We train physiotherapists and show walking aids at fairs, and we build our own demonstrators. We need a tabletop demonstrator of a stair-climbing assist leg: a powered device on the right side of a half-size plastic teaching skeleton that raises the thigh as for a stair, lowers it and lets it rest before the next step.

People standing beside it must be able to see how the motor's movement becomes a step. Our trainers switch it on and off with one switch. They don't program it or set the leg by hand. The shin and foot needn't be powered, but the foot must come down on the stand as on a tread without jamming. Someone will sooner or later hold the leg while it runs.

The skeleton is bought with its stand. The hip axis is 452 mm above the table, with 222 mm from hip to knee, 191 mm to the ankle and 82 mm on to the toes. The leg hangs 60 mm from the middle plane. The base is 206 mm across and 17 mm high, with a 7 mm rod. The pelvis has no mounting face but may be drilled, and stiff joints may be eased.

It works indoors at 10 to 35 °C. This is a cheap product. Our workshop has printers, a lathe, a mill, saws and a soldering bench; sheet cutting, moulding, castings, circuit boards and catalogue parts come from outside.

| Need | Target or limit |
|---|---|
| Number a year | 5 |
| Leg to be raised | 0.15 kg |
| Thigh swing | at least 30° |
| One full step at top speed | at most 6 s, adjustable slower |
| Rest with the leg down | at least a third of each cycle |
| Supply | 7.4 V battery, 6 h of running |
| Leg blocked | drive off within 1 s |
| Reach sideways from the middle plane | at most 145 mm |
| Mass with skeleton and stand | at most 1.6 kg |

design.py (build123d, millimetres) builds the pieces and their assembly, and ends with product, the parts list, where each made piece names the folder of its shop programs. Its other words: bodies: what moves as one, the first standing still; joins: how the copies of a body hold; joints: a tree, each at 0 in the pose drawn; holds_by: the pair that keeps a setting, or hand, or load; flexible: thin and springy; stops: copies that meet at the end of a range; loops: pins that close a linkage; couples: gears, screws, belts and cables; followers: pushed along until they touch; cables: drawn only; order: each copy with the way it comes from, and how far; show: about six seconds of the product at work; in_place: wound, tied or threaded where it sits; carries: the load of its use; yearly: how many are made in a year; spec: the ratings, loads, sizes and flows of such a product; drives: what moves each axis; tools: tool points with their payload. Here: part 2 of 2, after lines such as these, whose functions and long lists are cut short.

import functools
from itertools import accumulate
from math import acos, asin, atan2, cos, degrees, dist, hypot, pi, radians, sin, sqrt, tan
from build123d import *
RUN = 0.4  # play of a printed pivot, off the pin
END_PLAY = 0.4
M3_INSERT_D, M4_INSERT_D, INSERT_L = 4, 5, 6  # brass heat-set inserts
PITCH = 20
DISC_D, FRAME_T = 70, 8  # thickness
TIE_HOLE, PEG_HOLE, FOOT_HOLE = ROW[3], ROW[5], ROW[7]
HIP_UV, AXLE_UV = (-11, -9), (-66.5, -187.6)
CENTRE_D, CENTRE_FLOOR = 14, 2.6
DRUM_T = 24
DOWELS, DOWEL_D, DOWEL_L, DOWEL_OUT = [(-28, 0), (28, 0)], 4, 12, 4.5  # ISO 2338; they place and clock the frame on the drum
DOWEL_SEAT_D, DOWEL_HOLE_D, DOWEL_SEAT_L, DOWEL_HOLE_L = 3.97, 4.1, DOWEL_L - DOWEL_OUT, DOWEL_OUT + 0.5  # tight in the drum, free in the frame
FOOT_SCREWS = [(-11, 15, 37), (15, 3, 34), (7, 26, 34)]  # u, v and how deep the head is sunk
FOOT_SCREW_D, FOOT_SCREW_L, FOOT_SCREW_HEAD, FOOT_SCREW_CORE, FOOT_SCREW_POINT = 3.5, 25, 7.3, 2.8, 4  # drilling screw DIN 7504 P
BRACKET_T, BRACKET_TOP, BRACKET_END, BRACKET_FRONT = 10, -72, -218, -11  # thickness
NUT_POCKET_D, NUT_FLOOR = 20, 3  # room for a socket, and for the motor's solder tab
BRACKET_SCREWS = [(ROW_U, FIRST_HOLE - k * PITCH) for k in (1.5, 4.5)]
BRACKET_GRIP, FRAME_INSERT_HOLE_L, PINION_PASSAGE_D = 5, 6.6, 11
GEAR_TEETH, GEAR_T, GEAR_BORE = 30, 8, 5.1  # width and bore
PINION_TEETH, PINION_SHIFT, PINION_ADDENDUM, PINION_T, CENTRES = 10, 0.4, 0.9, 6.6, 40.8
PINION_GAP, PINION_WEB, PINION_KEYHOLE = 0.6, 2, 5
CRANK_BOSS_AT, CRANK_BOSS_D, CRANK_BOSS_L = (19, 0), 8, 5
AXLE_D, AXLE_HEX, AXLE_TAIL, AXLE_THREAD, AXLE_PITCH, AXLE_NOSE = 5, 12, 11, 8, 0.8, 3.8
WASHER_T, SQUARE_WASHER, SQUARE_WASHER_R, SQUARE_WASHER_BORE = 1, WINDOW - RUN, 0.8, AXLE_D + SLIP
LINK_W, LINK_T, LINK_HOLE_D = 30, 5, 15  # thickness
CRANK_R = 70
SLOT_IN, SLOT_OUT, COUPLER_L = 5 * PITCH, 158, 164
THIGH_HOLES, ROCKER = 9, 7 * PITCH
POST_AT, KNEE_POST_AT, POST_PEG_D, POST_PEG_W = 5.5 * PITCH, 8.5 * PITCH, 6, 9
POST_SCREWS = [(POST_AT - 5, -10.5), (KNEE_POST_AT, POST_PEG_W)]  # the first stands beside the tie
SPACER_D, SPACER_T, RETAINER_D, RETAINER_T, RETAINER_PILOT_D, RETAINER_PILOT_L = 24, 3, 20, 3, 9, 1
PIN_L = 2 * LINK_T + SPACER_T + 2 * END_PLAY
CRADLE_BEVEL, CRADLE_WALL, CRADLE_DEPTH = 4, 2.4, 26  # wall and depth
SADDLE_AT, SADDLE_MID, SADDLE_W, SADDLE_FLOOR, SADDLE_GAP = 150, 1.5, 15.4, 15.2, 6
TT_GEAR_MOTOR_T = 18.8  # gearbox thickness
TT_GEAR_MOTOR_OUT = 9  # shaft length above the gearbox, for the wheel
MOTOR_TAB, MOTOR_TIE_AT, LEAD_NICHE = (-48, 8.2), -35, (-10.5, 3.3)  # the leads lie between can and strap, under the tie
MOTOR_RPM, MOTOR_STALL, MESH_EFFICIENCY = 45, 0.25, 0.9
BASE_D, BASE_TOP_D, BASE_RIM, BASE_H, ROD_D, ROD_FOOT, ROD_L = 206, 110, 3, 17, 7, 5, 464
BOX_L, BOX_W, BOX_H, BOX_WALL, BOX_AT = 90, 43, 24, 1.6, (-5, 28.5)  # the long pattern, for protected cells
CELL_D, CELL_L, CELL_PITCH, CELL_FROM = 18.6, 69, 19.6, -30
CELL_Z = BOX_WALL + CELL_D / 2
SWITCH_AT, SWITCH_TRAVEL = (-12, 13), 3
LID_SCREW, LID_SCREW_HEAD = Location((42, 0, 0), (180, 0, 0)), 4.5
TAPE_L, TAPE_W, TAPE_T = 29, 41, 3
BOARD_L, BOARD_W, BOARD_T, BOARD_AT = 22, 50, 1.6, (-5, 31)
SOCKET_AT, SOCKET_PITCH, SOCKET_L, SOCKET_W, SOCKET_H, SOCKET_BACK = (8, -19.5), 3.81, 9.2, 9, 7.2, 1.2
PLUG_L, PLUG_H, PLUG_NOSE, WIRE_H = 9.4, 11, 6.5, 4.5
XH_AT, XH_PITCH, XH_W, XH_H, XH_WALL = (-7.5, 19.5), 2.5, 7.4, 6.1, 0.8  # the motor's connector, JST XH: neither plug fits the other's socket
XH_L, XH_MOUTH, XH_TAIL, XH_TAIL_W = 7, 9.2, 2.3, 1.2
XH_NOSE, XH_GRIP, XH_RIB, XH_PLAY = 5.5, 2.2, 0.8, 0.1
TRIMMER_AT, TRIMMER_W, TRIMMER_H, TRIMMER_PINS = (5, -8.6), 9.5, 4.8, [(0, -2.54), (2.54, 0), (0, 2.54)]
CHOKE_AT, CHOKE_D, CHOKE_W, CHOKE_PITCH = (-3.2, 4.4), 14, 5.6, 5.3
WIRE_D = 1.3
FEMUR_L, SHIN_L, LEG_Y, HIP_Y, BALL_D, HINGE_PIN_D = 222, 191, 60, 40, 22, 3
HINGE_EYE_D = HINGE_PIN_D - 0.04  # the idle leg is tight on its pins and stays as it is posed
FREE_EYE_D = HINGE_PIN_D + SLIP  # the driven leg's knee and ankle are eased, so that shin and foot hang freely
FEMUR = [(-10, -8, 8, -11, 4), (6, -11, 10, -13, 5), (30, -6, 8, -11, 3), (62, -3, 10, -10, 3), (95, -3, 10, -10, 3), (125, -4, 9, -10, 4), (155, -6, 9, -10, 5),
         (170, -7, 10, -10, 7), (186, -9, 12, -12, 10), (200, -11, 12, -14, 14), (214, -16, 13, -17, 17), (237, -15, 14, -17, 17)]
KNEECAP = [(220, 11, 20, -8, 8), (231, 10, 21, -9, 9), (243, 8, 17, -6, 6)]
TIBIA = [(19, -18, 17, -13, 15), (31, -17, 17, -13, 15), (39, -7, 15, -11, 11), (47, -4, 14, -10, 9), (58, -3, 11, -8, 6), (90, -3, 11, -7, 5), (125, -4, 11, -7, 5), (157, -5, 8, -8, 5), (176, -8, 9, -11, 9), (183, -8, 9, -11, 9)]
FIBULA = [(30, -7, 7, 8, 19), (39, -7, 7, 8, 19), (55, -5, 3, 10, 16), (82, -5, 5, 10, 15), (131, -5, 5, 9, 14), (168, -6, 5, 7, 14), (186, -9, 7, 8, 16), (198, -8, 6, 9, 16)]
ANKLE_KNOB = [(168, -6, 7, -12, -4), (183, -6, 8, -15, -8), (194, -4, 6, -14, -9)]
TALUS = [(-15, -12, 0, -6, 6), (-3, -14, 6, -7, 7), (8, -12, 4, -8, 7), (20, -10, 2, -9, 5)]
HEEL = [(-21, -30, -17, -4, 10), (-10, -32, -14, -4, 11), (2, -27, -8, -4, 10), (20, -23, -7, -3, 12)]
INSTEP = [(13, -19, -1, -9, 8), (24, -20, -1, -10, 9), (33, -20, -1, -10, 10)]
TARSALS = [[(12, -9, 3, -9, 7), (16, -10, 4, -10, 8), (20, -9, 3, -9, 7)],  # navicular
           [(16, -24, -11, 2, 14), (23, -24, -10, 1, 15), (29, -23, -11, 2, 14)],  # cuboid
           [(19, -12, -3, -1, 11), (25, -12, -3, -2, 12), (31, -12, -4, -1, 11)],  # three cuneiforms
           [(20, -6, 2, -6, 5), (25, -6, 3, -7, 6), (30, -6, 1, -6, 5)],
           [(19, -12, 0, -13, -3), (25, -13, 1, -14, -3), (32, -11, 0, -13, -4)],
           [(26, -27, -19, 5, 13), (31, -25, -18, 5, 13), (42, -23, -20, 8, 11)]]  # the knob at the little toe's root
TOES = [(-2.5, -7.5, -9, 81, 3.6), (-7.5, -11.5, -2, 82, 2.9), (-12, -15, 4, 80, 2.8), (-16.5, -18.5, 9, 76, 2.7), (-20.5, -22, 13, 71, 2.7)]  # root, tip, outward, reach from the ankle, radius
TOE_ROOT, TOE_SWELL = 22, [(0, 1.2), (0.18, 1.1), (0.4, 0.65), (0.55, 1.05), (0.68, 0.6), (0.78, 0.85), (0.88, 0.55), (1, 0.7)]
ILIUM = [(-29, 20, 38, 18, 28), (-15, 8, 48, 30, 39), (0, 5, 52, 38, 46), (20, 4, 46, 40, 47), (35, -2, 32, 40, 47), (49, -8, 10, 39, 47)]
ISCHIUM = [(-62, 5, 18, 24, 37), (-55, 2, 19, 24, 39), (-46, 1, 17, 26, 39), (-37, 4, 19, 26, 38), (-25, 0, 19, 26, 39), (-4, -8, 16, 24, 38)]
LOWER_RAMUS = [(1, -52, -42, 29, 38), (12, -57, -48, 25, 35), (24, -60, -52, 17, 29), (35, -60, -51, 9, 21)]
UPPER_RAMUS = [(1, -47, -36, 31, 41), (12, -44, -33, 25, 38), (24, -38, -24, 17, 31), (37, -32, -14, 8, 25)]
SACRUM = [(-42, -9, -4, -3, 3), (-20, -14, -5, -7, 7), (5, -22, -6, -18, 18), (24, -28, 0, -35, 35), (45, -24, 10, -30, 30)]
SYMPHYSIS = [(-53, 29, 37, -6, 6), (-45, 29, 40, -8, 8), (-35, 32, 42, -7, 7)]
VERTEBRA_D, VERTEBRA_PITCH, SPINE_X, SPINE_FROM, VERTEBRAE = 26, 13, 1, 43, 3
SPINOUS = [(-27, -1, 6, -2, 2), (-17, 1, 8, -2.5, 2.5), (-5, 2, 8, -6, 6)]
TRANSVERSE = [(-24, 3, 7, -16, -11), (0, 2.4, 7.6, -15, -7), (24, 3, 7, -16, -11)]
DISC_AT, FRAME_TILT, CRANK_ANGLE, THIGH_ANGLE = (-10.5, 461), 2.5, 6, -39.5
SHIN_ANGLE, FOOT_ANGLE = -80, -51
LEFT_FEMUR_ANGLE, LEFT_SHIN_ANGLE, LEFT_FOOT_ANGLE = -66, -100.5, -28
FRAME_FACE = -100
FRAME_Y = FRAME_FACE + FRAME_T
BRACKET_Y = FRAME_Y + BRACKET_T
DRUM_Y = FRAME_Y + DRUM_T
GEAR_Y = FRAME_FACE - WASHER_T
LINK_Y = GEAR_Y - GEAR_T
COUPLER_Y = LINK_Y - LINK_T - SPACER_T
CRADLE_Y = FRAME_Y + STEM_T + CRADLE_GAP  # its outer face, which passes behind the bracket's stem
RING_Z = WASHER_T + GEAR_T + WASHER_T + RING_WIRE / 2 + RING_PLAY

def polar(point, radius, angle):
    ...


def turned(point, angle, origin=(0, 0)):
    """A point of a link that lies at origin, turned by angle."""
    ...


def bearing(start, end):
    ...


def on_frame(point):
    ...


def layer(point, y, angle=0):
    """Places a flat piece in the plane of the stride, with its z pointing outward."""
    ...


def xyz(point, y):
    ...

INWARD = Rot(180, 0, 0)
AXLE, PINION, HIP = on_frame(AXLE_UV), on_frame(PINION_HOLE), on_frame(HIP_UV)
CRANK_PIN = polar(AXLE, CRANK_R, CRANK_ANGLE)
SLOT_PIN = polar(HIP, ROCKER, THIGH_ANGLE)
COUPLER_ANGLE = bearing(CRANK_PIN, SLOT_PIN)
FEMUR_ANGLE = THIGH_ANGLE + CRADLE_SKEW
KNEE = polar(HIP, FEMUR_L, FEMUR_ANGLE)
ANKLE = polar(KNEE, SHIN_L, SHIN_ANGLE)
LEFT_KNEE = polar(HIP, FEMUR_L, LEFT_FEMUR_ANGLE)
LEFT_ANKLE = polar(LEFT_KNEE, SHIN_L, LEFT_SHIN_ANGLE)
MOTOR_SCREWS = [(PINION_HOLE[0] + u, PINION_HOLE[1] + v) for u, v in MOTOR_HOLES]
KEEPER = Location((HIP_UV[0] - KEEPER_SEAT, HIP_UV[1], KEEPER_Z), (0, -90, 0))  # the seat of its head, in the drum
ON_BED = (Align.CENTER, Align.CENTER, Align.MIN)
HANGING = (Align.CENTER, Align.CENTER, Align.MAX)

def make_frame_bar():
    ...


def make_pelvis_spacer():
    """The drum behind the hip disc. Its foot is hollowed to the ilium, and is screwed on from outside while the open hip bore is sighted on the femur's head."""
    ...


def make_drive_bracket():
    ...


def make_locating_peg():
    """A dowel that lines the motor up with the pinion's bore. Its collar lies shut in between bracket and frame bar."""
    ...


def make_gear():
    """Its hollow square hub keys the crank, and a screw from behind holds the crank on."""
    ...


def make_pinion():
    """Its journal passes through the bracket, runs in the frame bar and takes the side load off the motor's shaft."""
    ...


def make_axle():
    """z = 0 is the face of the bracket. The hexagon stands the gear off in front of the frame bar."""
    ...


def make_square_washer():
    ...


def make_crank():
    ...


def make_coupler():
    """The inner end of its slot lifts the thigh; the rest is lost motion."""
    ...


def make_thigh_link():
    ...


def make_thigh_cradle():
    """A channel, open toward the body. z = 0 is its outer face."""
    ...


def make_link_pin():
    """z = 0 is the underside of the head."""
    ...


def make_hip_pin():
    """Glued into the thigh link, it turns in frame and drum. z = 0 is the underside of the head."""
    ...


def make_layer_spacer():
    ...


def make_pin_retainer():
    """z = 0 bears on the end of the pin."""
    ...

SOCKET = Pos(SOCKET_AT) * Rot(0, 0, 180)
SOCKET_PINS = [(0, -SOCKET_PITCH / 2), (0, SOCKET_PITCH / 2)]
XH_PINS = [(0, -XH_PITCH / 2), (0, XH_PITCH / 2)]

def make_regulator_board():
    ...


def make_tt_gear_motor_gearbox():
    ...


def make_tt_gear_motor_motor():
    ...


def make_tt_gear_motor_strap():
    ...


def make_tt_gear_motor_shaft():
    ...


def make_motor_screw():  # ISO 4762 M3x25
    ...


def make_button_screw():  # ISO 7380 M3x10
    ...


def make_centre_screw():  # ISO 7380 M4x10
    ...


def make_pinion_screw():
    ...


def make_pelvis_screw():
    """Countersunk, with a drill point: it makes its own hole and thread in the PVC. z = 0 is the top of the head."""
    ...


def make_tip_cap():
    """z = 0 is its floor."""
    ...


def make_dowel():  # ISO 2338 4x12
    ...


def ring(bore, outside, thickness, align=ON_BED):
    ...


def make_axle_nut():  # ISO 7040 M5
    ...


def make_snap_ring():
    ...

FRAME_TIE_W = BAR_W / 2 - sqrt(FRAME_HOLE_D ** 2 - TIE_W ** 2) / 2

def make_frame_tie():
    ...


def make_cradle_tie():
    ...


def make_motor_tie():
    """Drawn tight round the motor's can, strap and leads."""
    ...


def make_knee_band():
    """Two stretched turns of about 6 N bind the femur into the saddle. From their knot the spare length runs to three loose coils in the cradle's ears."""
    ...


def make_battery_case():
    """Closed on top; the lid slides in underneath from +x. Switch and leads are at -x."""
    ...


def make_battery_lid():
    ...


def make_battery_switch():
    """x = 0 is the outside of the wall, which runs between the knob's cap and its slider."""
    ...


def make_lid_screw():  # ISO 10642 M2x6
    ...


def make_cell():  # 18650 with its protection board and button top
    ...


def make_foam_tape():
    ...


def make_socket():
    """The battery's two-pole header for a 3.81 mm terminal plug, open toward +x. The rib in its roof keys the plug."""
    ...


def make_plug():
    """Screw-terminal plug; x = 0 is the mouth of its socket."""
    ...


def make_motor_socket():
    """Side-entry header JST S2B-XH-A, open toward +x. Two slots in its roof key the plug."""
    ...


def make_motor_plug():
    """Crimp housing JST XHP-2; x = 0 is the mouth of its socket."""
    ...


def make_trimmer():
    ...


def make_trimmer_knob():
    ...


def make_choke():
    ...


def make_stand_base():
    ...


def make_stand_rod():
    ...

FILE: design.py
def bone(rows, axes="xyz", ends=(None, None)):
    """A smooth solid through oval rows, closed by a dome at each end. axes: along the bone, then the row's first and second pair."""
    first, last = rows[0], rows[-1]
    depths = [depth or min(row[2] - row[1], row[4] - row[3]) / 2 for depth, row in zip(ends, (first, last))]
    fine = []
    for k in range(201):
        x = first[0] + (last[0] - first[0]) * (1 - cos(pi * k / 200)) / 2
        a, b = next((a, b) for a, b in zip(rows, rows[1:]) if x <= b[0] + 1e-9)
        y0, y1, z0, z1 = (p + (q - p) * (x - a[0]) / (b[0] - a[0]) for p, q in zip(a[1:], b[1:]))
        dome = sqrt(1 - 0.95 * (1 - min((x - first[0]) / depths[0], (last[0] - x) / depths[1], 1)) ** 2)
        fine.append((x, (y0 + y1) / 2, (z0 + z1) / 2, dome * (y1 - y0) / 2, dome * (z1 - z0) / 2))
    run = [0, *accumulate(dist(a, b) for a, b in zip(fine, fine[1:]))]
    count = 2 * len(rows) + 4
    wires = []
    for k in range(count + 1):
        share = (k / count + (1 - cos(pi * k / count)) / 2) / 2  # closer together at the domes
        x, y, z, a, b = fine[min(range(len(run)), key=lambda i: abs(run[i] - share * run[-1]))]
        oval = [(x, y + a * cos(t * pi / 4), z + b * sin(t * pi / 4)) for t in range(8)]
        wires.append(Wire(Edge.make_spline([Vector([p[axes.index(name)] for name in "xyz"]) for p in oval], periodic=True, parameters=list(range(9)))))
    return Solid.make_loft(wires)


@functools.cache
def make_right_femur():
    with BuildPart() as femur:
        add(bone(FEMUR, ends=(8, 15)))
        add(bone(KNEECAP, ends=(7, 7)))
        with Locations((FEMUR_L + 6, -9)):  # the notch for the shin's tongue
            Box(26, 30, 5.4, mode=Mode.SUBTRACT)
        with Locations((FEMUR_L, 0)):
            Cylinder(HINGE_PIN_D / 2, 8)
        with Locations((0, 0, HIP_Y - LEG_Y)):
            Sphere(BALL_D / 2)
            Cylinder(6, LEG_Y - HIP_Y - 3, align=ON_BED)
    return femur.part


@functools.cache
def shin_bones():
    with BuildPart() as shin:
        add(bone(TIBIA, ends=(5, 3)))
        add(bone(FIBULA, ends=(3, 9)))
        add(bone(ANKLE_KNOB))
        with BuildSketch():
            with Locations((12, 0)):
                SlotCenterToCenter(24, 9)
            Circle(HINGE_EYE_D / 2, mode=Mode.SUBTRACT)
        extrude(amount=2.6, both=True)
        with Locations((SHIN_L, 0)):
            Cylinder(15, 16, mode=Mode.SUBTRACT)
            Cylinder(HINGE_PIN_D / 2, 23)
    return shin.part


def toe_rows(root, tip, out, length, radius):
    return [(TOE_ROOT + f * (length - TOE_ROOT), root + f * (tip - root) - radius * swell, root + f * (tip - root) + radius * swell,
             out * (0.6 + 0.6 * f) - radius * swell, out * (0.6 + 0.6 * f) + radius * swell) for f, swell in TOE_SWELL]


@functools.cache
def foot_bones():
    with BuildPart() as foot:
        for rows in (TALUS, HEEL, INSTEP):
            add(bone(rows))
        for rows in TARSALS:
            add(bone(rows, ends=(2.5, 2.5)))
        for toe in TOES:
            add(bone(toe_rows(*toe)))
        Hole(HINGE_EYE_D / 2)
    return foot.part


def eased(bones):
    """The eye at the origin is opened until it swings on its pin."""
    with BuildPart() as part:
        add(bones)
        Hole(FREE_EYE_D / 2)
    return part.part


def make_right_shin():
    return eased(shin_bones())


def make_right_foot():
    return eased(foot_bones())


def left(right):
    with BuildPart() as part:
        add(right.mirror(Plane.XY))
    return part.part


def vertebra():
    with BuildPart() as body:
        with Locations(Rot(-90, 0, 0)):
            Cylinder(VERTEBRA_D / 2, VERTEBRA_PITCH - 3, align=ON_BED)
            fillet(body.edges().filter_by(GeomType.CIRCLE), 1.5)
            Cylinder(VERTEBRA_D / 2 - 2, 3, align=HANGING)
        add([bone(SPINOUS), bone(TRANSVERSE, "zyx")])
    return body.part


def iliac_wing():
    return bone(ILIUM, ends=(8, 7))


def make_pelvis():
    """With sacrum and lumbar spine, about the middle of the hip axis. It has no seat or boss for the drum: the holes in the right ilium are those that the drilling screws cut."""
    heads = [(*turned((u - HIP_UV[0], v - HIP_UV[1]), FRAME_TILT), -FRAME_Y - sunk) for u, v, sunk in FOOT_SCREWS]
    rod, rod_top = -HIP[0], ROD_FOOT + ROD_L - HIP[1]
    with BuildPart() as side:
        add([iliac_wing(), bone(ISCHIUM, "yxz"), bone(LOWER_RAMUS, "zyx"), bone(UPPER_RAMUS, "zyx")])
        with Locations((0, 0, HIP_Y)):  # hip socket
            Sphere(BALL_D / 2 + 4)
            Sphere(BALL_D / 2 + 0.1, mode=Mode.SUBTRACT)
        with Locations((0, 0, HIP_Y + 3)):
            Cylinder(BALL_D / 2 + 5, BALL_D, align=ON_BED, mode=Mode.SUBTRACT)
    with BuildPart() as spine:
        add(bone(SACRUM, "yxz", ends=(None, 6)))
        with BuildSketch(Plane.XZ.offset(-rod_top - 4)):  # the boss that sits on the rod
            with Locations((rod / 2 - 5, 0)):
                SlotCenterToCenter(rod + 10, 2 * ROD_D)
        extrude(amount=20)
        with Locations(Location((rod, rod_top, 0), (-90, 0, 0))):
            Cylinder(ROD_D / 2, 20, align=HANGING, mode=Mode.SUBTRACT)
        with Locations(*[(SPINE_X, SPINE_FROM + k * VERTEBRA_PITCH) for k in range(VERTEBRAE)]):
            add(vertebra())
    with BuildPart() as pelvis:
        add([spine.part, bone(SYMPHYSIS, "yxz"), side.part, side.part.mirror(Plane.XY)])
        with Locations(*heads):
            Cylinder(FOOT_SCREW_CORE / 2, FOOT_SCREW_L, align=HANGING, mode=Mode.SUBTRACT)
    return pelvis.part


# Motion
RATIO = GEAR_TEETH / PINION_TEETH
CRANK_STALL = MOTOR_STALL * RATIO * MESH_EFFICIENCY
SLOT_NOW = dist(CRANK_PIN, SLOT_PIN)
POST_CORNER = (POST_AT - PITCH / 2, LINK_W / 2)
REST_ANGLE = FRAME_TILT - 90 + degrees(atan2(POST_CORNER[1], POST_CORNER[0]) + asin((BRACKET_FRONT - HIP_UV[0]) / hypot(*POST_CORNER)))
SLOT_RANGE = [SLOT_IN - RUN / 2 - SLOT_NOW, SLOT_OUT + RUN / 2 - SLOT_NOW]
KNEE_RANGE, ANKLE_RANGE = [0, 43], [-12, 90]  # with the thigh raised, the shin hangs against the cradle's end
SOLE = [((along, low), LEG_Y + (inner + outer) / 2) for toe in TOES for along, low, _, inner, outer in toe_rows(*toe)]
SOLE_GAP = 1  # for the rounding of toes and rim


def ground(x, y):
    """The height of the stand's base, or of the table beside it."""
    out, run, fall = max(hypot(x, y) - BASE_TOP_D / 2, 0), (BASE_D - BASE_TOP_D) / 2, BASE_H - BASE_RIM
    crown = (run ** 2 + fall ** 2) / (2 * fall)
    return BASE_H - crown + sqrt(crown ** 2 - out ** 2) if out < run + SOLE_GAP else 0


def tread(ankle):
    """The foot's angle: it hangs from the ankle until its toes meet the ground and turn it up."""
    for angle in range(FOOT_ANGLE, 0):
        sole = [(*turned(point, angle, ankle), y) for point, y in SOLE]
        if all(z > ground(x, y) + SOLE_GAP for x, z, y in sole):
            return angle


def stride(turn):
    """The joints after the crank has turned so far: the slot's inner end carries the thigh, or the thigh waits at its stop while the slot slides. Shin and foot hang."""
    pin = polar(AXLE, CRANK_R, CRANK_ANGLE + turn)
    reach, push = dist(HIP, pin), SLOT_NOW + SLOT_RANGE[0]
    lifted = bearing(HIP, pin) + degrees(acos(min((reach ** 2 + ROCKER ** 2 - push ** 2) / (2 * reach * ROCKER), 1)))
    thigh = max(lifted, REST_ANGLE + 0.5)
    hip = thigh - THIGH_ANGLE
    shin = max(SHIN_ANGLE + hip, -90)
    foot = tread(polar(polar(HIP, FEMUR_L, FEMUR_ANGLE + hip), SHIN_L, shin))
    return {"crank": turn, "slot": dist(pin, polar(HIP, ROCKER, thigh)) - SLOT_NOW, "knee": shin - SHIN_ANGLE - hip, "ankle": foot - FOOT_ANGLE - shin + SHIN_ANGLE}


BOX = Pos(*BOX_AT, BASE_H)
BOARD = Pos(*BOARD_AT, BASE_H + BOX_H + TAPE_T)
BOARD_TOP = BOARD * Pos(0, 0, BOARD_T)
PLUG = BOARD_TOP * SOCKET * Pos(SOCKET_L - SOCKET_BACK, 0)
MOTOR_PLUG = BOARD_TOP * Pos(XH_AT) * Pos(XH_MOUTH, 0)
MOTOR_Y = BRACKET_Y + TT_GEAR_MOTOR_T
MOTOR = layer(PINION, MOTOR_Y, FRAME_TILT)
PIN_Y = COUPLER_Y - LINK_T - END_PLAY
LINK_PINS = [layer(CRANK_PIN, PIN_Y), layer(SLOT_PIN, PIN_Y)]
DRUM = layer(DISC_AT, DRUM_Y, FRAME_TILT)
PELVIS_SCREWS = [DRUM * Pos(u, v, DRUM_T - sunk) for u, v, sunk in FOOT_SCREWS]
CRADLE = layer(HIP, CRADLE_Y, FEMUR_ANGLE)
CRADLE_SCREWS = [turned(point, THIGH_ANGLE, HIP) for point in POST_SCREWS]
CRANK_BOSS = turned(CRANK_BOSS_AT, CRANK_ANGLE, AXLE)

if __name__ == "__main__":
    link_pin, layer_spacer, pin_retainer, button_screw = make_link_pin(), make_layer_spacer(), make_pin_retainer(), make_button_screw()
    m3_insert, motor_screw, pelvis_screw, dowel = ring(3, M3_INSERT_D, INSERT_L, HANGING), make_motor_screw(), make_pelvis_screw(), make_dowel()
    cell, tip_cap = make_cell(), make_tip_cap()
    assembly = Compound(children=[
        make_stand_base(),  # Stand base-1
        Pos(0, 0, ROD_FOOT) * make_stand_rod(),  # Stand rod-1
        layer(HIP, 0) * make_pelvis(),  # Pelvis-1
        layer(HIP, -LEG_Y, FEMUR_ANGLE) * make_right_femur(),  # Right femur-1
        layer(KNEE, -LEG_Y, SHIN_ANGLE) * make_right_shin(),  # Right shin-1
        layer(ANKLE, -LEG_Y, FOOT_ANGLE) * make_right_foot(),  # Right foot-1
        layer(HIP, LEG_Y, LEFT_FEMUR_ANGLE) * left(make_right_femur()),  # Left femur-1
        layer(LEFT_KNEE, LEG_Y, LEFT_SHIN_ANGLE) * left(shin_bones()),  # Left shin-1
        layer(LEFT_ANKLE, LEG_Y, LEFT_FOOT_ANGLE) * left(foot_bones()),  # Left foot-1
        layer(DISC_AT, FRAME_Y, FRAME_TILT) * make_frame_bar(),  # Frame bar-1
        DRUM * make_pelvis_spacer(),  # Pelvis spacer-1
        layer(DISC_AT, BRACKET_Y, FRAME_TILT) * make_drive_bracket(),  # Drive bracket-1
        layer(on_frame(PEG_HOLE), BRACKET_Y) * make_locating_peg(),  # Locating peg-1
        layer(on_frame(((FRAME_TIE_W - DISC_D) / 2, TIE_HOLE[1])), FRAME_FACE, FRAME_TILT) * make_frame_tie(),  # Frame tie-1
        layer(DISC_AT, FRAME_Y) * ring(4, M4_INSERT_D, INSERT_L, HANGING),  # Centre insert-1
        layer(DISC_AT, FRAME_Y - CENTRE_FLOOR) * ring(4.3, 12, 1),  # Centre washer-1
        layer(DISC_AT, FRAME_Y - CENTRE_FLOOR - 1) * make_centre_screw(),  # Centre screw-1
        *[place * pelvis_screw for place in PELVIS_SCREWS],  # Pelvis screw
        *[place * Pos(0, 0, -FOOT_SCREW_L) * tip_cap for place in PELVIS_SCREWS],  # Tip cap
        *[layer(on_frame(p), FRAME_Y + DOWEL_SEAT_L) * dowel for p in DOWELS],  # Dowel
        *[layer(p, CRADLE_Y) * INWARD * m3_insert for p in CRADLE_SCREWS],  # Insert
        *[layer(p, CRADLE_Y + CRADLE_WALL) * INWARD * button_screw for p in CRADLE_SCREWS],  # Cradle screw
        MOTOR * make_tt_gear_motor_gearbox(),  # Motor gearbox-1
        MOTOR * make_tt_gear_motor_motor(),  # Motor can-1
        MOTOR * make_tt_gear_motor_strap(),  # Motor strap-1
        MOTOR * Pos(MOTOR_TIE_AT, 0, TT_GEAR_MOTOR_T / 2) * make_motor_tie(),  # Motor tie-1
        layer(PINION, MOTOR_Y, CRANK_ANGLE) * make_tt_gear_motor_shaft(),  # Motor shaft-1
        *[layer(on_frame(p), BRACKET_Y) * INWARD * m3_insert for p in MOTOR_SCREWS],  # Insert
        *[layer(on_frame(p), MOTOR_Y) * INWARD * motor_screw for p in MOTOR_SCREWS],  # Motor screw
        layer(PINION, FRAME_FACE - PINION_GAP, CRANK_ANGLE) * make_pinion(),  # Pinion-1
        layer(PINION, BRACKET_Y - TT_GEAR_MOTOR_OUT - PINION_WEB) * make_pinion_screw(),  # Pinion screw-1
        layer(AXLE, FRAME_Y) * make_axle(),  # Axle-1
        layer(AXLE, FRAME_Y + NUT_FLOOR) * INWARD * ring(5.3, 10, WASHER_T),  # Axle washer-1
        layer(AXLE, FRAME_Y + NUT_FLOOR + WASHER_T) * INWARD * make_axle_nut(),  # Axle nut-1
        layer(AXLE, FRAME_FACE) * ring(5.3, 10, WASHER_T),  # Thrust washer-1
        layer(AXLE, GEAR_Y, CRANK_ANGLE) * make_gear(),  # Gear-1
        layer(AXLE, LINK_Y, CRANK_ANGLE) * make_square_washer(),  # Square washer-1
        layer(AXLE, FRAME_FACE - RING_Z) * make_snap_ring(),  # Snap ring-1
        layer(AXLE, LINK_Y, CRANK_ANGLE) * make_crank(),  # Crank-1
        layer(CRANK_PIN, COUPLER_Y, COUPLER_ANGLE) * make_coupler(),  # Coupler-1
        layer(HIP, LINK_Y, THIGH_ANGLE) * make_thigh_link(),  # Thigh link-1
        CRADLE * make_thigh_cradle(),  # Thigh cradle-1
        layer(polar(HIP, POST_AT, THIGH_ANGLE), LINK_Y - LINK_T, THIGH_ANGLE + 90) * make_cradle_tie(),  # Cradle tie-1
        CRADLE * make_knee_band(),  # Knee band-1
        *[place * link_pin for place in LINK_PINS],  # Link pin
        *[layer(p, LINK_Y - LINK_T) * layer_spacer for p in (CRANK_PIN, SLOT_PIN)],  # Layer spacer
        *[place * Pos(0, 0, RETAINER_PILOT_L + END_PLAY - PIN_L) * INWARD * m3_insert for place in LINK_PINS],  # Insert
        *[place * Pos(0, 0, -PIN_L) * pin_retainer for place in LINK_PINS],  # Pin retainer
        *[place * Pos(0, 0, -PIN_L - RETAINER_T) * INWARD * button_screw for place in LINK_PINS],  # Retainer screw
        layer(HIP, LINK_Y - LINK_T) * make_hip_pin(),  # Hip pin-1
        DRUM * KEEPER * m3_insert,  # Insert
        DRUM * KEEPER * button_screw,  # Keeper screw-1
        layer(CRANK_BOSS, LINK_Y + CRANK_BOSS_L) * INWARD * m3_insert,  # Insert
        layer(CRANK_BOSS, GEAR_Y) * INWARD * button_screw,  # Crank screw-1
        *[layer(on_frame(p), FRAME_Y) * INWARD * m3_insert for p in BRACKET_SCREWS],  # Insert
        *[layer(on_frame(p), FRAME_Y + BRACKET_GRIP) * INWARD * button_screw for p in BRACKET_SCREWS],  # Bracket screw
        BOX * make_battery_case(),  # Battery case-1
        BOX * make_battery_lid(),  # Battery lid-1
        BOX * LID_SCREW * make_lid_screw(),  # Lid screw-1
        BOX * Pos(-BOX_L / 2, *SWITCH_AT) * make_battery_switch(),  # Battery switch-1
        BOX * Location((CELL_FROM, -CELL_PITCH / 2, CELL_Z), (0, 90, 0)) * cell,  # Cell-1
        BOX * Location((CELL_FROM + CELL_L, CELL_PITCH / 2, CELL_Z), (0, -90, 0)) * cell,  # Cell-2
        Pos(BOARD_AT[0], BOX_AT[1], BASE_H + BOX_H) * make_foam_tape(),  # Foam tape-1
        BOARD * make_regulator_board(),  # Regulator board-1
        BOARD_TOP * SOCKET * make_socket(),  # Socket-1
        PLUG * make_plug(),  # Plug-1
        BOARD_TOP * Pos(XH_AT) * make_motor_socket(),  # Motor socket-1
        MOTOR_PLUG * make_motor_plug(),  # Motor plug-1
        BOARD_TOP * Pos(TRIMMER_AT) * make_trimmer(),  # Trimmer-1
        BOARD_TOP * Pos(*TRIMMER_AT, TRIMMER_H) * make_trimmer_knob(),  # Trimmer knob-1
        BOARD_TOP * Pos(CHOKE_AT) * make_choke(),  # Choke-1
    ])

NAVY, RED, WHITE = "#27405f plastic", "#a82424 plastic", "#e6e6e0 plastic"
SKELETON = {"bought": "teaching skeleton 85 cm with stand, from the lumbar spine down", "material": "PVC", "finish": "#d8d2c6 plastic"}
GEAR_MOTOR = {"bought": "TT gear motor 1:220, 3-6 V, 45 rpm, shaft on one side"}
HOLDER = {"bought": "battery holder with lid and switch 2 x 18650, 90 x 43 x 24, 7.4 V", "material": "ABS", "finish": "black plastic"}
TRIMMER = {"bought": "trimmer potentiometer 3386P 50k with knob", "material": "PA6"}
LOCKED_SCREW = {"bought": "ISO7380 M3x10 with nylon locking patch"}
TIE = {"bought": "cable tie 2.5 x 200, nylon, 80 N", "material": "pa66", "finish": "black plastic", "grams": 0.5, "flexible": True}
OUT, IN, UP = [0, -1, 0], [0, 1, 0], [0, 0, 1]
BEHIND = xyz(polar((0, 0), -1, FRAME_TILT), 0)
ALONG_SLOT = xyz(polar((0, 0), 1, COUPLER_ANGLE), 0)


def printed(name, finish, material="PLA"):
    return {name: {"folder": name.lower().replace(" ", "_"), "material": material, "finish": finish}}


def put(*copies, way=OUT, travel=30):
    return {"put": list(copies), "from": way, "travel": travel}


def hinge(name, on, moves, at, y, **more):
    return {"name": name, "type": "hinge", "on": on, "moves": moves, "at": xyz(at, y), "axis": OUT, **more}


def spot(place, *point):
    return list((place * Pos(*point)).position)


def wire(finish, *points):
    return {"d": WIRE_D, "finish": finish, "through": [["frame", list(point)] for point in points]}


def battery_terminal(pole):
    """From clear of the battery's plug into its clamp."""
    return [spot(PLUG, PLUG_L + out, SOCKET_PINS[pole][1], WIRE_H) for out in (4, -3)]


def motor_terminal(pole):
    """From clear of the motor's plug into its crimp."""
    return [spot(MOTOR_PLUG, XH_GRIP + out, XH_PINS[pole][1], XH_H / 2) for out in (6, -3)]


def motor_lead(side, beside):
    """From a solder tab, through the motor's tie, to the corner of the bracket."""
    mid = TT_GEAR_MOTOR_T / 2
    round_the_can = [(MOTOR_TAB[0], -1, MOTOR_TAB[1]), (-47, -6.5, MOTOR_TAB[1]), (-43, -9.8, 5.4), (MOTOR_TIE_AT - 2, *LEAD_NICHE), (MOTOR_TIE_AT + 2, *LEAD_NICHE), (-28, -13, 4.5)]
    return [*[spot(MOTOR, x, y, mid + side * z) for x, y, z in round_the_can], spot(MOTOR, -12, beside - 18, mid + 3 + side * 2), spot(MOTOR, 11 + beside, -33, mid + 5)]


product = {
    "name": "Stair-climbing assist leg device",
    "yearly": 5,
    "pieces": {
        **printed("Frame bar", NAVY), **printed("Pelvis spacer", NAVY), **printed("Locating peg", NAVY), **printed("Coupler", NAVY),
        **printed("Thigh link", NAVY), **printed("Thigh cradle", NAVY),
        **printed("Drive bracket", RED), **printed("Gear", RED), **printed("Pinion", RED, "PETG"), **printed("Crank", RED),
        **printed("Link pin", WHITE), **printed("Hip pin", WHITE), **printed("Layer spacer", WHITE), **printed("Pin retainer", WHITE),
        "Axle": {"folder": "axle", "material": "stainless steel 303", "finish": "stainless steel",
                 "threads": [{"male": True, "d": AXLE_D, "pitch": AXLE_PITCH, "from": [0, 0, -AXLE_TAIL], "to": [0, 0, AXLE_THREAD - AXLE_TAIL]}]},
        "Square washer": {"folder": "square_washer", "material": "stainless steel 304", "finish": "stainless steel"},
        "Regulator board": {"folder": "regulator_board", "material": "FR4", "finish": "white plastic"},
        "Motor gearbox": {**GEAR_MOTOR, "material": "abs", "finish": "yellow plastic", "grams": 11},
        "Motor can": {**GEAR_MOTOR, "material": "zinc steel", "finish": "zinc steel", "grams": 17},
        "Motor strap": {**GEAR_MOTOR, "material": "pc", "finish": "clear", "grams": 0.4, "flexible": True},
        "Motor shaft": {**GEAR_MOTOR, "material": "nylon", "finish": "white plastic", "grams": 0.8},
        "Insert": {"bought": "INSERT M3x6"},
        "Centre insert": {"bought": "INSERT M4x6"},
        "Centre washer": {"bought": "large or penny washer ISO7093 M4, 12 x 1, blackened steel", "material": "steel", "finish": "blackened steel", "grams": 0.8},
        "Centre screw": {"bought": "ISO7380 M4x10 with nylon locking patch", "finish": "blackened steel"},
        "Pelvis screw": {"bought": "countersunk drilling screw DIN 7504 P, ST3.5 x 25, cross recess", "material": "steel", "finish": "zinc steel", "grams": 1.5,
                         "threads": [{"male": True, "d": FOOT_SCREW_D, "pitch": -1.3, "from": [0, 0, -2], "to": [0, 0, FOOT_SCREW_POINT - FOOT_SCREW_L]}]},
        "Tip cap": {"bought": "rubber screw protector cap 3.2 x 6", "material": "rubber", "finish": "white rubber", "grams": 0.1},
        "Dowel": {"bought": "ISO2338 4x12"},
        "Motor screw": {"bought": "ISO4762 M3x25 with nylon locking patch"},
        "Retainer screw": LOCKED_SCREW,
        "Crank screw": LOCKED_SCREW,
        "Bracket screw": LOCKED_SCREW,
        "Cradle screw": LOCKED_SCREW,
        "Keeper screw": LOCKED_SCREW,
        "Pinion screw": {"bought": "TAPPING 2.2x6.5"},
        "Axle washer": {"bought": "ISO7089 M5"},
        "Axle nut": {"bought": "ISO7040 M5"},
        "Thrust washer": {"bought": "NYLON M5"},
        "Snap ring": {"bought": "round wire snap ring DIN 7993 A5, on a shaft 5, wire 0.8", "material": "spring steel", "finish": "blackened steel", "grams": 0.06, "flexible": True},
        "Frame tie": TIE,
        "Cradle tie": TIE,
        "Motor tie": TIE,
        "Knee band": {"bought": "elastic cord 2.8 mm, 700 long", "material": "rubber", "finish": "#0f6466 rubber", "grams": 4},
        "Battery case": {**HOLDER, "grams": 27, "threads": [{"male": False, "d": 2, "pitch": 0.4, "from": spot(LID_SCREW, 0, 0, -BOX_WALL), "to": spot(LID_SCREW, 0, 0, -7.5)}]},
        "Lid screw": {"bought": "ISO10642 M2x6"},
        "Battery lid": {**HOLDER, "grams": 5},
        "Battery switch": {**HOLDER, "grams": 0.1},
        "Cell": {"bought": "protected lithium cell 18650, 3.7 V 2600 mAh, 18.6 x 69, with protection board and thermal cut-out", "material": "steel", "finish": "#2f7fc0 plastic", "grams": 48},
        "Foam tape": {"bought": "double-sided foam tape 3 mm", "material": "foam", "finish": "white foam", "grams": 0.4},
        "Socket": {"bought": "pluggable terminal header MC 1,5/2-G-3.81, 2 poles, 8 A", "material": "PA6", "finish": "#1565a8 plastic", "grams": 0.7},
        "Plug": {"bought": "keyed screw terminal plug MC 1,5/2-ST-3.81, 2 poles, 8 A", "material": "PA6", "finish": "#1565a8 plastic", "grams": 1.6},
        "Motor socket": {"bought": "side-entry header JST S2B-XH-A, 2 poles, 2.5 mm, 3 A", "material": "PA6", "finish": "white plastic", "grams": 0.3},
        "Motor plug": {"bought": "keyed crimp plug JST XHP-2 with two contacts, 2 poles, 2.5 mm, 3 A", "material": "PA6", "finish": "white plastic", "grams": 0.2},
        "Trimmer": {**TRIMMER, "finish": "#1565a8 plastic", "grams": 0.9},
        "Trimmer knob": {**TRIMMER, "finish": "#b8962e plastic", "grams": 1},

        "Choke": {"bought": "toroid inductor 10 uH 3 A, 14 x 5.6", "material": "ferrite", "finish": "#14282a plastic", "grams": 3},
        "Stand base": {**SKELETON, "finish": "#8c8a94 plastic", "grams": 380},
        "Stand rod": {**SKELETON, "material": "steel", "finish": "chrome", "grams": 185},
        "Pelvis": {**SKELETON, "grams": 130},
        **{f"{side} {name}": {**SKELETON, "grams": grams} for side in ("Right", "Left") for name, grams in (("femur", 55), ("shin", 40), ("foot", 22))},
    },
    "bodies": {
        "frame": ["Frame bar-1"],
        "pinion": ["Pinion-1", "Motor shaft-1", "Pinion screw-1"],
        "crank": ["Gear-1", "Crank-1", "Insert-8", "Crank screw-1", "Square washer-1", "Link pin-1", "Layer spacer-1", "Insert-5", "Pin retainer-1", "Retainer screw-1"],
        "coupler": ["Coupler-1"],
        "thigh": ["Thigh link-1", "Thigh cradle-1", "Hip pin-1", "Insert-1", "Insert-2", "Cradle screw-1", "Cradle screw-2", "Cradle tie-1", "Knee band-1", "Right femur-1"],
        "slot pin": ["Link pin-2", "Layer spacer-2", "Insert-6", "Pin retainer-2", "Retainer screw-2"],
        "shin": ["Right shin-1"],
        "foot": ["Right foot-1"],
        "switch": ["Battery switch-1"],
    },
    "joins": [
        ["Frame tie-1", "Frame bar-1", "tie"], ["Frame tie-1", "Drive bracket-1", "tie"],
        ["Motor tie-1", "Motor can-1", "tie"],
        ["Cradle tie-1", "Thigh link-1", "tie"], ["Cradle tie-1", "Thigh cradle-1", "tie"],
        ["Knee band-1", "Thigh cradle-1", "tie"], ["Knee band-1", "Right femur-1", "tie"],
        ["Hip pin-1", "Thigh link-1", "glue"],
        *[[f"Dowel-{k}", "Pelvis spacer-1", "press"] for k in (1, 2)],
        *[[f"Tip cap-{k}", f"Pelvis screw-{k}", "press"] for k in (1, 2, 3)],
        # The knurled inserts are melted in, not pressed cold
        ["Centre insert-1", "Pelvis spacer-1", "press"],
        *[[f"Insert-{k}", host, "press"] for k, host in enumerate(["Thigh link-1"] * 2 + ["Drive bracket-1"] * 2 + ["Link pin-1", "Link pin-2", "Pelvis spacer-1", "Crank-1"] + ["Frame bar-1"] * 2, 1)],
        ["Snap ring-1", "Axle-1", "snap"],
        ["Battery case-1", "Stand base-1", "rests"],
        ["Foam tape-1", "Battery case-1", "glue"], ["Regulator board-1", "Foam tape-1", "glue"],
        *[[part, "Regulator board-1", "solder"] for part in ("Socket-1", "Motor socket-1", "Trimmer-1", "Choke-1")],
        ["Plug-1", "Socket-1", "press"], ["Motor plug-1", "Motor socket-1", "press"],  # their sprung contacts hold them, and they pull out by hand
    ],
    "joints": [
        hinge("crank", "frame", "crank", AXLE, GEAR_Y - GEAR_T / 2, after={"slot": SLOT_RANGE[1]}),
        hinge("pinion", "frame", "pinion", PINION, FRAME_Y - FRAME_T / 2),
        hinge("crank pin", "crank", "coupler", CRANK_PIN, COUPLER_Y - LINK_T / 2),
        {"name": "slot", "type": "slide", "on": "coupler", "moves": "slot pin", "at": xyz(SLOT_PIN, COUPLER_Y - LINK_T / 2), "axis": ALONG_SLOT, "range": SLOT_RANGE, "holds_by": "posed"},
        # The slot's outer end limits the hip upward, at an angle that depends on the crank; its highest is given
        hinge("hip", "frame", "thigh", HIP, (FRAME_FACE + DRUM_Y) / 2, range=[REST_ANGLE - THIGH_ANGLE, 20], holds_by="posed"),
        # Knee and ankle hang freely and need no setting. As the thigh comes down, the foot sets its toes down and rolls flat, as on a stair's tread.
        # It bears on the base with under 0.2 N, and at the back stop it has 3 mm or more to spare at any angle of the knee.
        hinge("knee", "thigh", "shin", KNEE, -LEG_Y, range=KNEE_RANGE),
        hinge("ankle", "shin", "foot", ANKLE, -LEG_Y, range=ANKLE_RANGE),
        {"name": "switch", "type": "slide", "on": "frame", "moves": "switch", "at": spot(BOX, -BOX_L / 2, *SWITCH_AT), "axis": IN, "range": [0, SWITCH_TRAVEL]},
    ],
    "loops": [{"between": ["slot pin", "thigh"], "at": xyz(SLOT_PIN, LINK_Y - LINK_T / 2), "axis": OUT}],
    "stops": [{"joint": "slot", "at": end, "between": ["Link pin-2", "Coupler-1"]} for end in SLOT_RANGE]
    + [{"joint": "hip", "at": REST_ANGLE - THIGH_ANGLE, "between": ["Thigh link-1", "Drive bracket-1"]},
       {"joint": "knee", "at": KNEE_RANGE[0], "between": ["Right shin-1", "Thigh cradle-1"]},
       {"joint": "ankle", "at": ANKLE_RANGE[0], "between": ["Right foot-1", "Right shin-1"]}],
    "followers": [{"joint": "ankle", "between": ["Right foot-1", "Stand base-1"], "toward": -1}],
    "couples": [{"follows": "pinion", "drive": "crank", "ratio": -RATIO, "between": ["Pinion-1", "Gear-1"]}],
    "drives": [{"joint": "crank", "by": ["Motor gearbox-1", "Motor shaft-1"], "rated": CRANK_STALL / 4, "peak": CRANK_STALL, "speed": MOTOR_RPM * 6 / RATIO, "brake": False}],
    "tools": [{"on": "Thigh cradle-1", "at": xyz(polar(HIP, SADDLE_AT, FEMUR_ANGLE), -LEG_Y), "payload_kg": 0.15}],
    # Battery rail: two protected 18650 cells, 7.4 V, 2 A at most, through the holder's switch (the stop) and the short pair to Plug-1.
    # A resettable fuse of 0.75 A follows, against a short circuit on the board, and a Schottky diode of 3 A in series, against reversed cells or crossed leads. 6.9 V remain.
    # Motor rail: the step-down regulator, 4 to 6 V by the trimmer, 2 A; Motor plug-1 (3 A, of another family than the battery's) and the long pair feed the gear motor (0.16 A idle, 0.35 A in a lift).
    # Stalled, the motor takes 0.67 to 1 A. A monitor in its lead trips at 0.48 A, within half a second at any speed, and keeps the rail off until the switch is cycled.
    # There is no brake, encoder, sensor, fan or guard. Switched off, the leg may sink to its stop.
    "cables": [
        wire("red plastic", spot(BOX, -BOX_L / 2, -15, 7), (-65, 14, 26), (-77, 16, 31), (-76, 20, 37), (-66, 19, 39), (-49, 16, 49), (-32, 15, 53), *battery_terminal(0)),
        wire("black plastic", spot(BOX, -BOX_L / 2, -18, 8), (-66, 10, 30), (-78, 10, 39), (-70, 10, 51), (-51, 10, 60), (-32, 10, 58), *battery_terminal(1)),
        wire("red plastic", *motor_lead(1, 1.5), (-5, -42, 224), (5, -14, 202), (6, -9, 184), (1, -8, 164), (-21, -2, 135), (-41, 3, 114), (-39, 11, 108),
             (-7, 14, 119), (14, 18, 122), (30, 24, 111), (37, 32, 84), (30, 39, 60), (19, 47, 51), *motor_terminal(0)),
        wire("black plastic", *motor_lead(-1, -1.5), (-8, -42, 224), (3, -14, 203), (4, -9, 184), (-1, -8, 164), (-22, 2, 134), (-40, 18, 104), (-50, 32, 75),
             (-43, 41, 62), (-20, 44, 60), (5, 40, 60), (24, 35, 52), (35, 38, 46), (32, 46, 45), (19, 50.5, 47), *motor_terminal(1)),
    ],
    "order": [
        put("Stand base-1", "Stand rod-1", "Pelvis-1", "Right femur-1", "Right shin-1", "Right foot-1", "Left femur-1", "Left shin-1", "Left foot-1", way=UP),
        {"group": "motor", "steps": [put("Motor gearbox-1", "Motor can-1", "Motor strap-1", "Motor shaft-1"), {"put": ["Motor tie-1"], "in_place": "tied"}]},
        {"group": "bar", "steps": [put("Frame bar-1"), put("Insert-9", "Insert-10", way=IN)]},
        {"group": "crank", "steps": [put("Crank-1"), put("Insert-8", way=IN), put("Gear-1", way=IN), put("Crank screw-1", way=IN)]},
        {"group": "drive", "steps": [
            put("Drive bracket-1"),
            put("Insert-3", "Insert-4", way=IN), put("Axle-1"), put("Axle washer-1", way=IN), put("Axle nut-1", way=IN),
            put("@motor", way=IN), put("Motor screw-1", "Motor screw-2", way=IN),
        ]},
        {"group": "drum", "steps": [put("Pelvis spacer-1"), put("Centre insert-1", "Dowel-1", "Dowel-2"), put("Insert-7", way=BEHIND)]},
        {"group": "crank pin", "steps": [put("Link pin-1"), put("Insert-5", way=IN)]},
        {"group": "slot pin", "steps": [put("Link pin-2"), put("Insert-6", way=IN)]},
        {"group": "link", "steps": [put("Thigh link-1"), put("Insert-1", "Insert-2", way=IN), put("Hip pin-1", travel=60)]},
        {"group": "linkage", "steps": [
            put("Coupler-1"), put("@crank pin"), put("@slot pin"), put("Layer spacer-1", "Layer spacer-2", way=IN), put("@crank", way=IN), put("@link", way=IN),
            put("Pin retainer-1", "Pin retainer-2", way=IN), put("Retainer screw-1", "Retainer screw-2", way=IN),
            put("Thigh cradle-1", way=IN), put("Cradle screw-1", "Cradle screw-2", way=IN, travel=50), {"put": ["Cradle tie-1"], "in_place": "tied"},
        ]},
        {"group": "frame", "steps": [
            put("@drive"), put("Locating peg-1"), put("@bar"), put("Bracket screw-1", "Bracket screw-2", way=IN), {"put": ["Frame tie-1"], "in_place": "tied"},
            put("Pinion-1"), put("Pinion screw-1"),
        ]},
        put("@drum"), put("Pelvis screw-1", "Pelvis screw-2", "Pelvis screw-3", travel=70), put("Tip cap-1", "Tip cap-2", "Tip cap-3", way=IN, travel=10),
        put("@frame", travel=50), put("Centre washer-1"), put("Centre screw-1"), put("Thrust washer-1"),
        put("@linkage", travel=90), put("Square washer-1"), put("Snap ring-1"), put("Keeper screw-1", way=BEHIND), {"put": ["Knee band-1"], "in_place": "tied"},
        {"group": "regulator", "steps": [put("Regulator board-1", way=UP), put("Socket-1", "Motor socket-1", "Choke-1", way=UP), put("Trimmer-1", "Trimmer knob-1", way=UP)]},
        {"group": "supply", "steps": [
            put("Battery case-1", "Battery switch-1", way=UP), put("Cell-1", "Cell-2", way=[0, 0, -1]), put("Battery lid-1", way=[1, 0, 0], travel=80), put("Lid screw-1", way=[0, 0, -1]),
            put("Foam tape-1", way=UP), put("@regulator", way=UP), put("Plug-1", way=[-1, 0, 0], travel=15), put("Motor plug-1", way=[1, 0, 0], travel=15),
        ]},
        put("@supply", way=[-1, 0, 0], travel=150),
    ],
    "show": [
        {"move": stride(0), "seconds": 0.5},
        *[{"move": stride(-turn), "seconds": 0.125, "steady": True} for turn in range(10, 361, 10)],
        {"move": {"slot": 0, "knee": 0, "ankle": 0}, "seconds": 0.6},
    ],
    "carries": [{"on": ["Thigh cradle-1"], "newtons": 1.5}],
    "spec": {
        "grams": 1440,  # an estimate: 0.51 kg of device and supply, 0.93 kg of lower skeleton and stand
        "volts": 7.4,
        "loads": [{"joint": "crank", "newton_metres": CRANK_STALL}],
    },
}
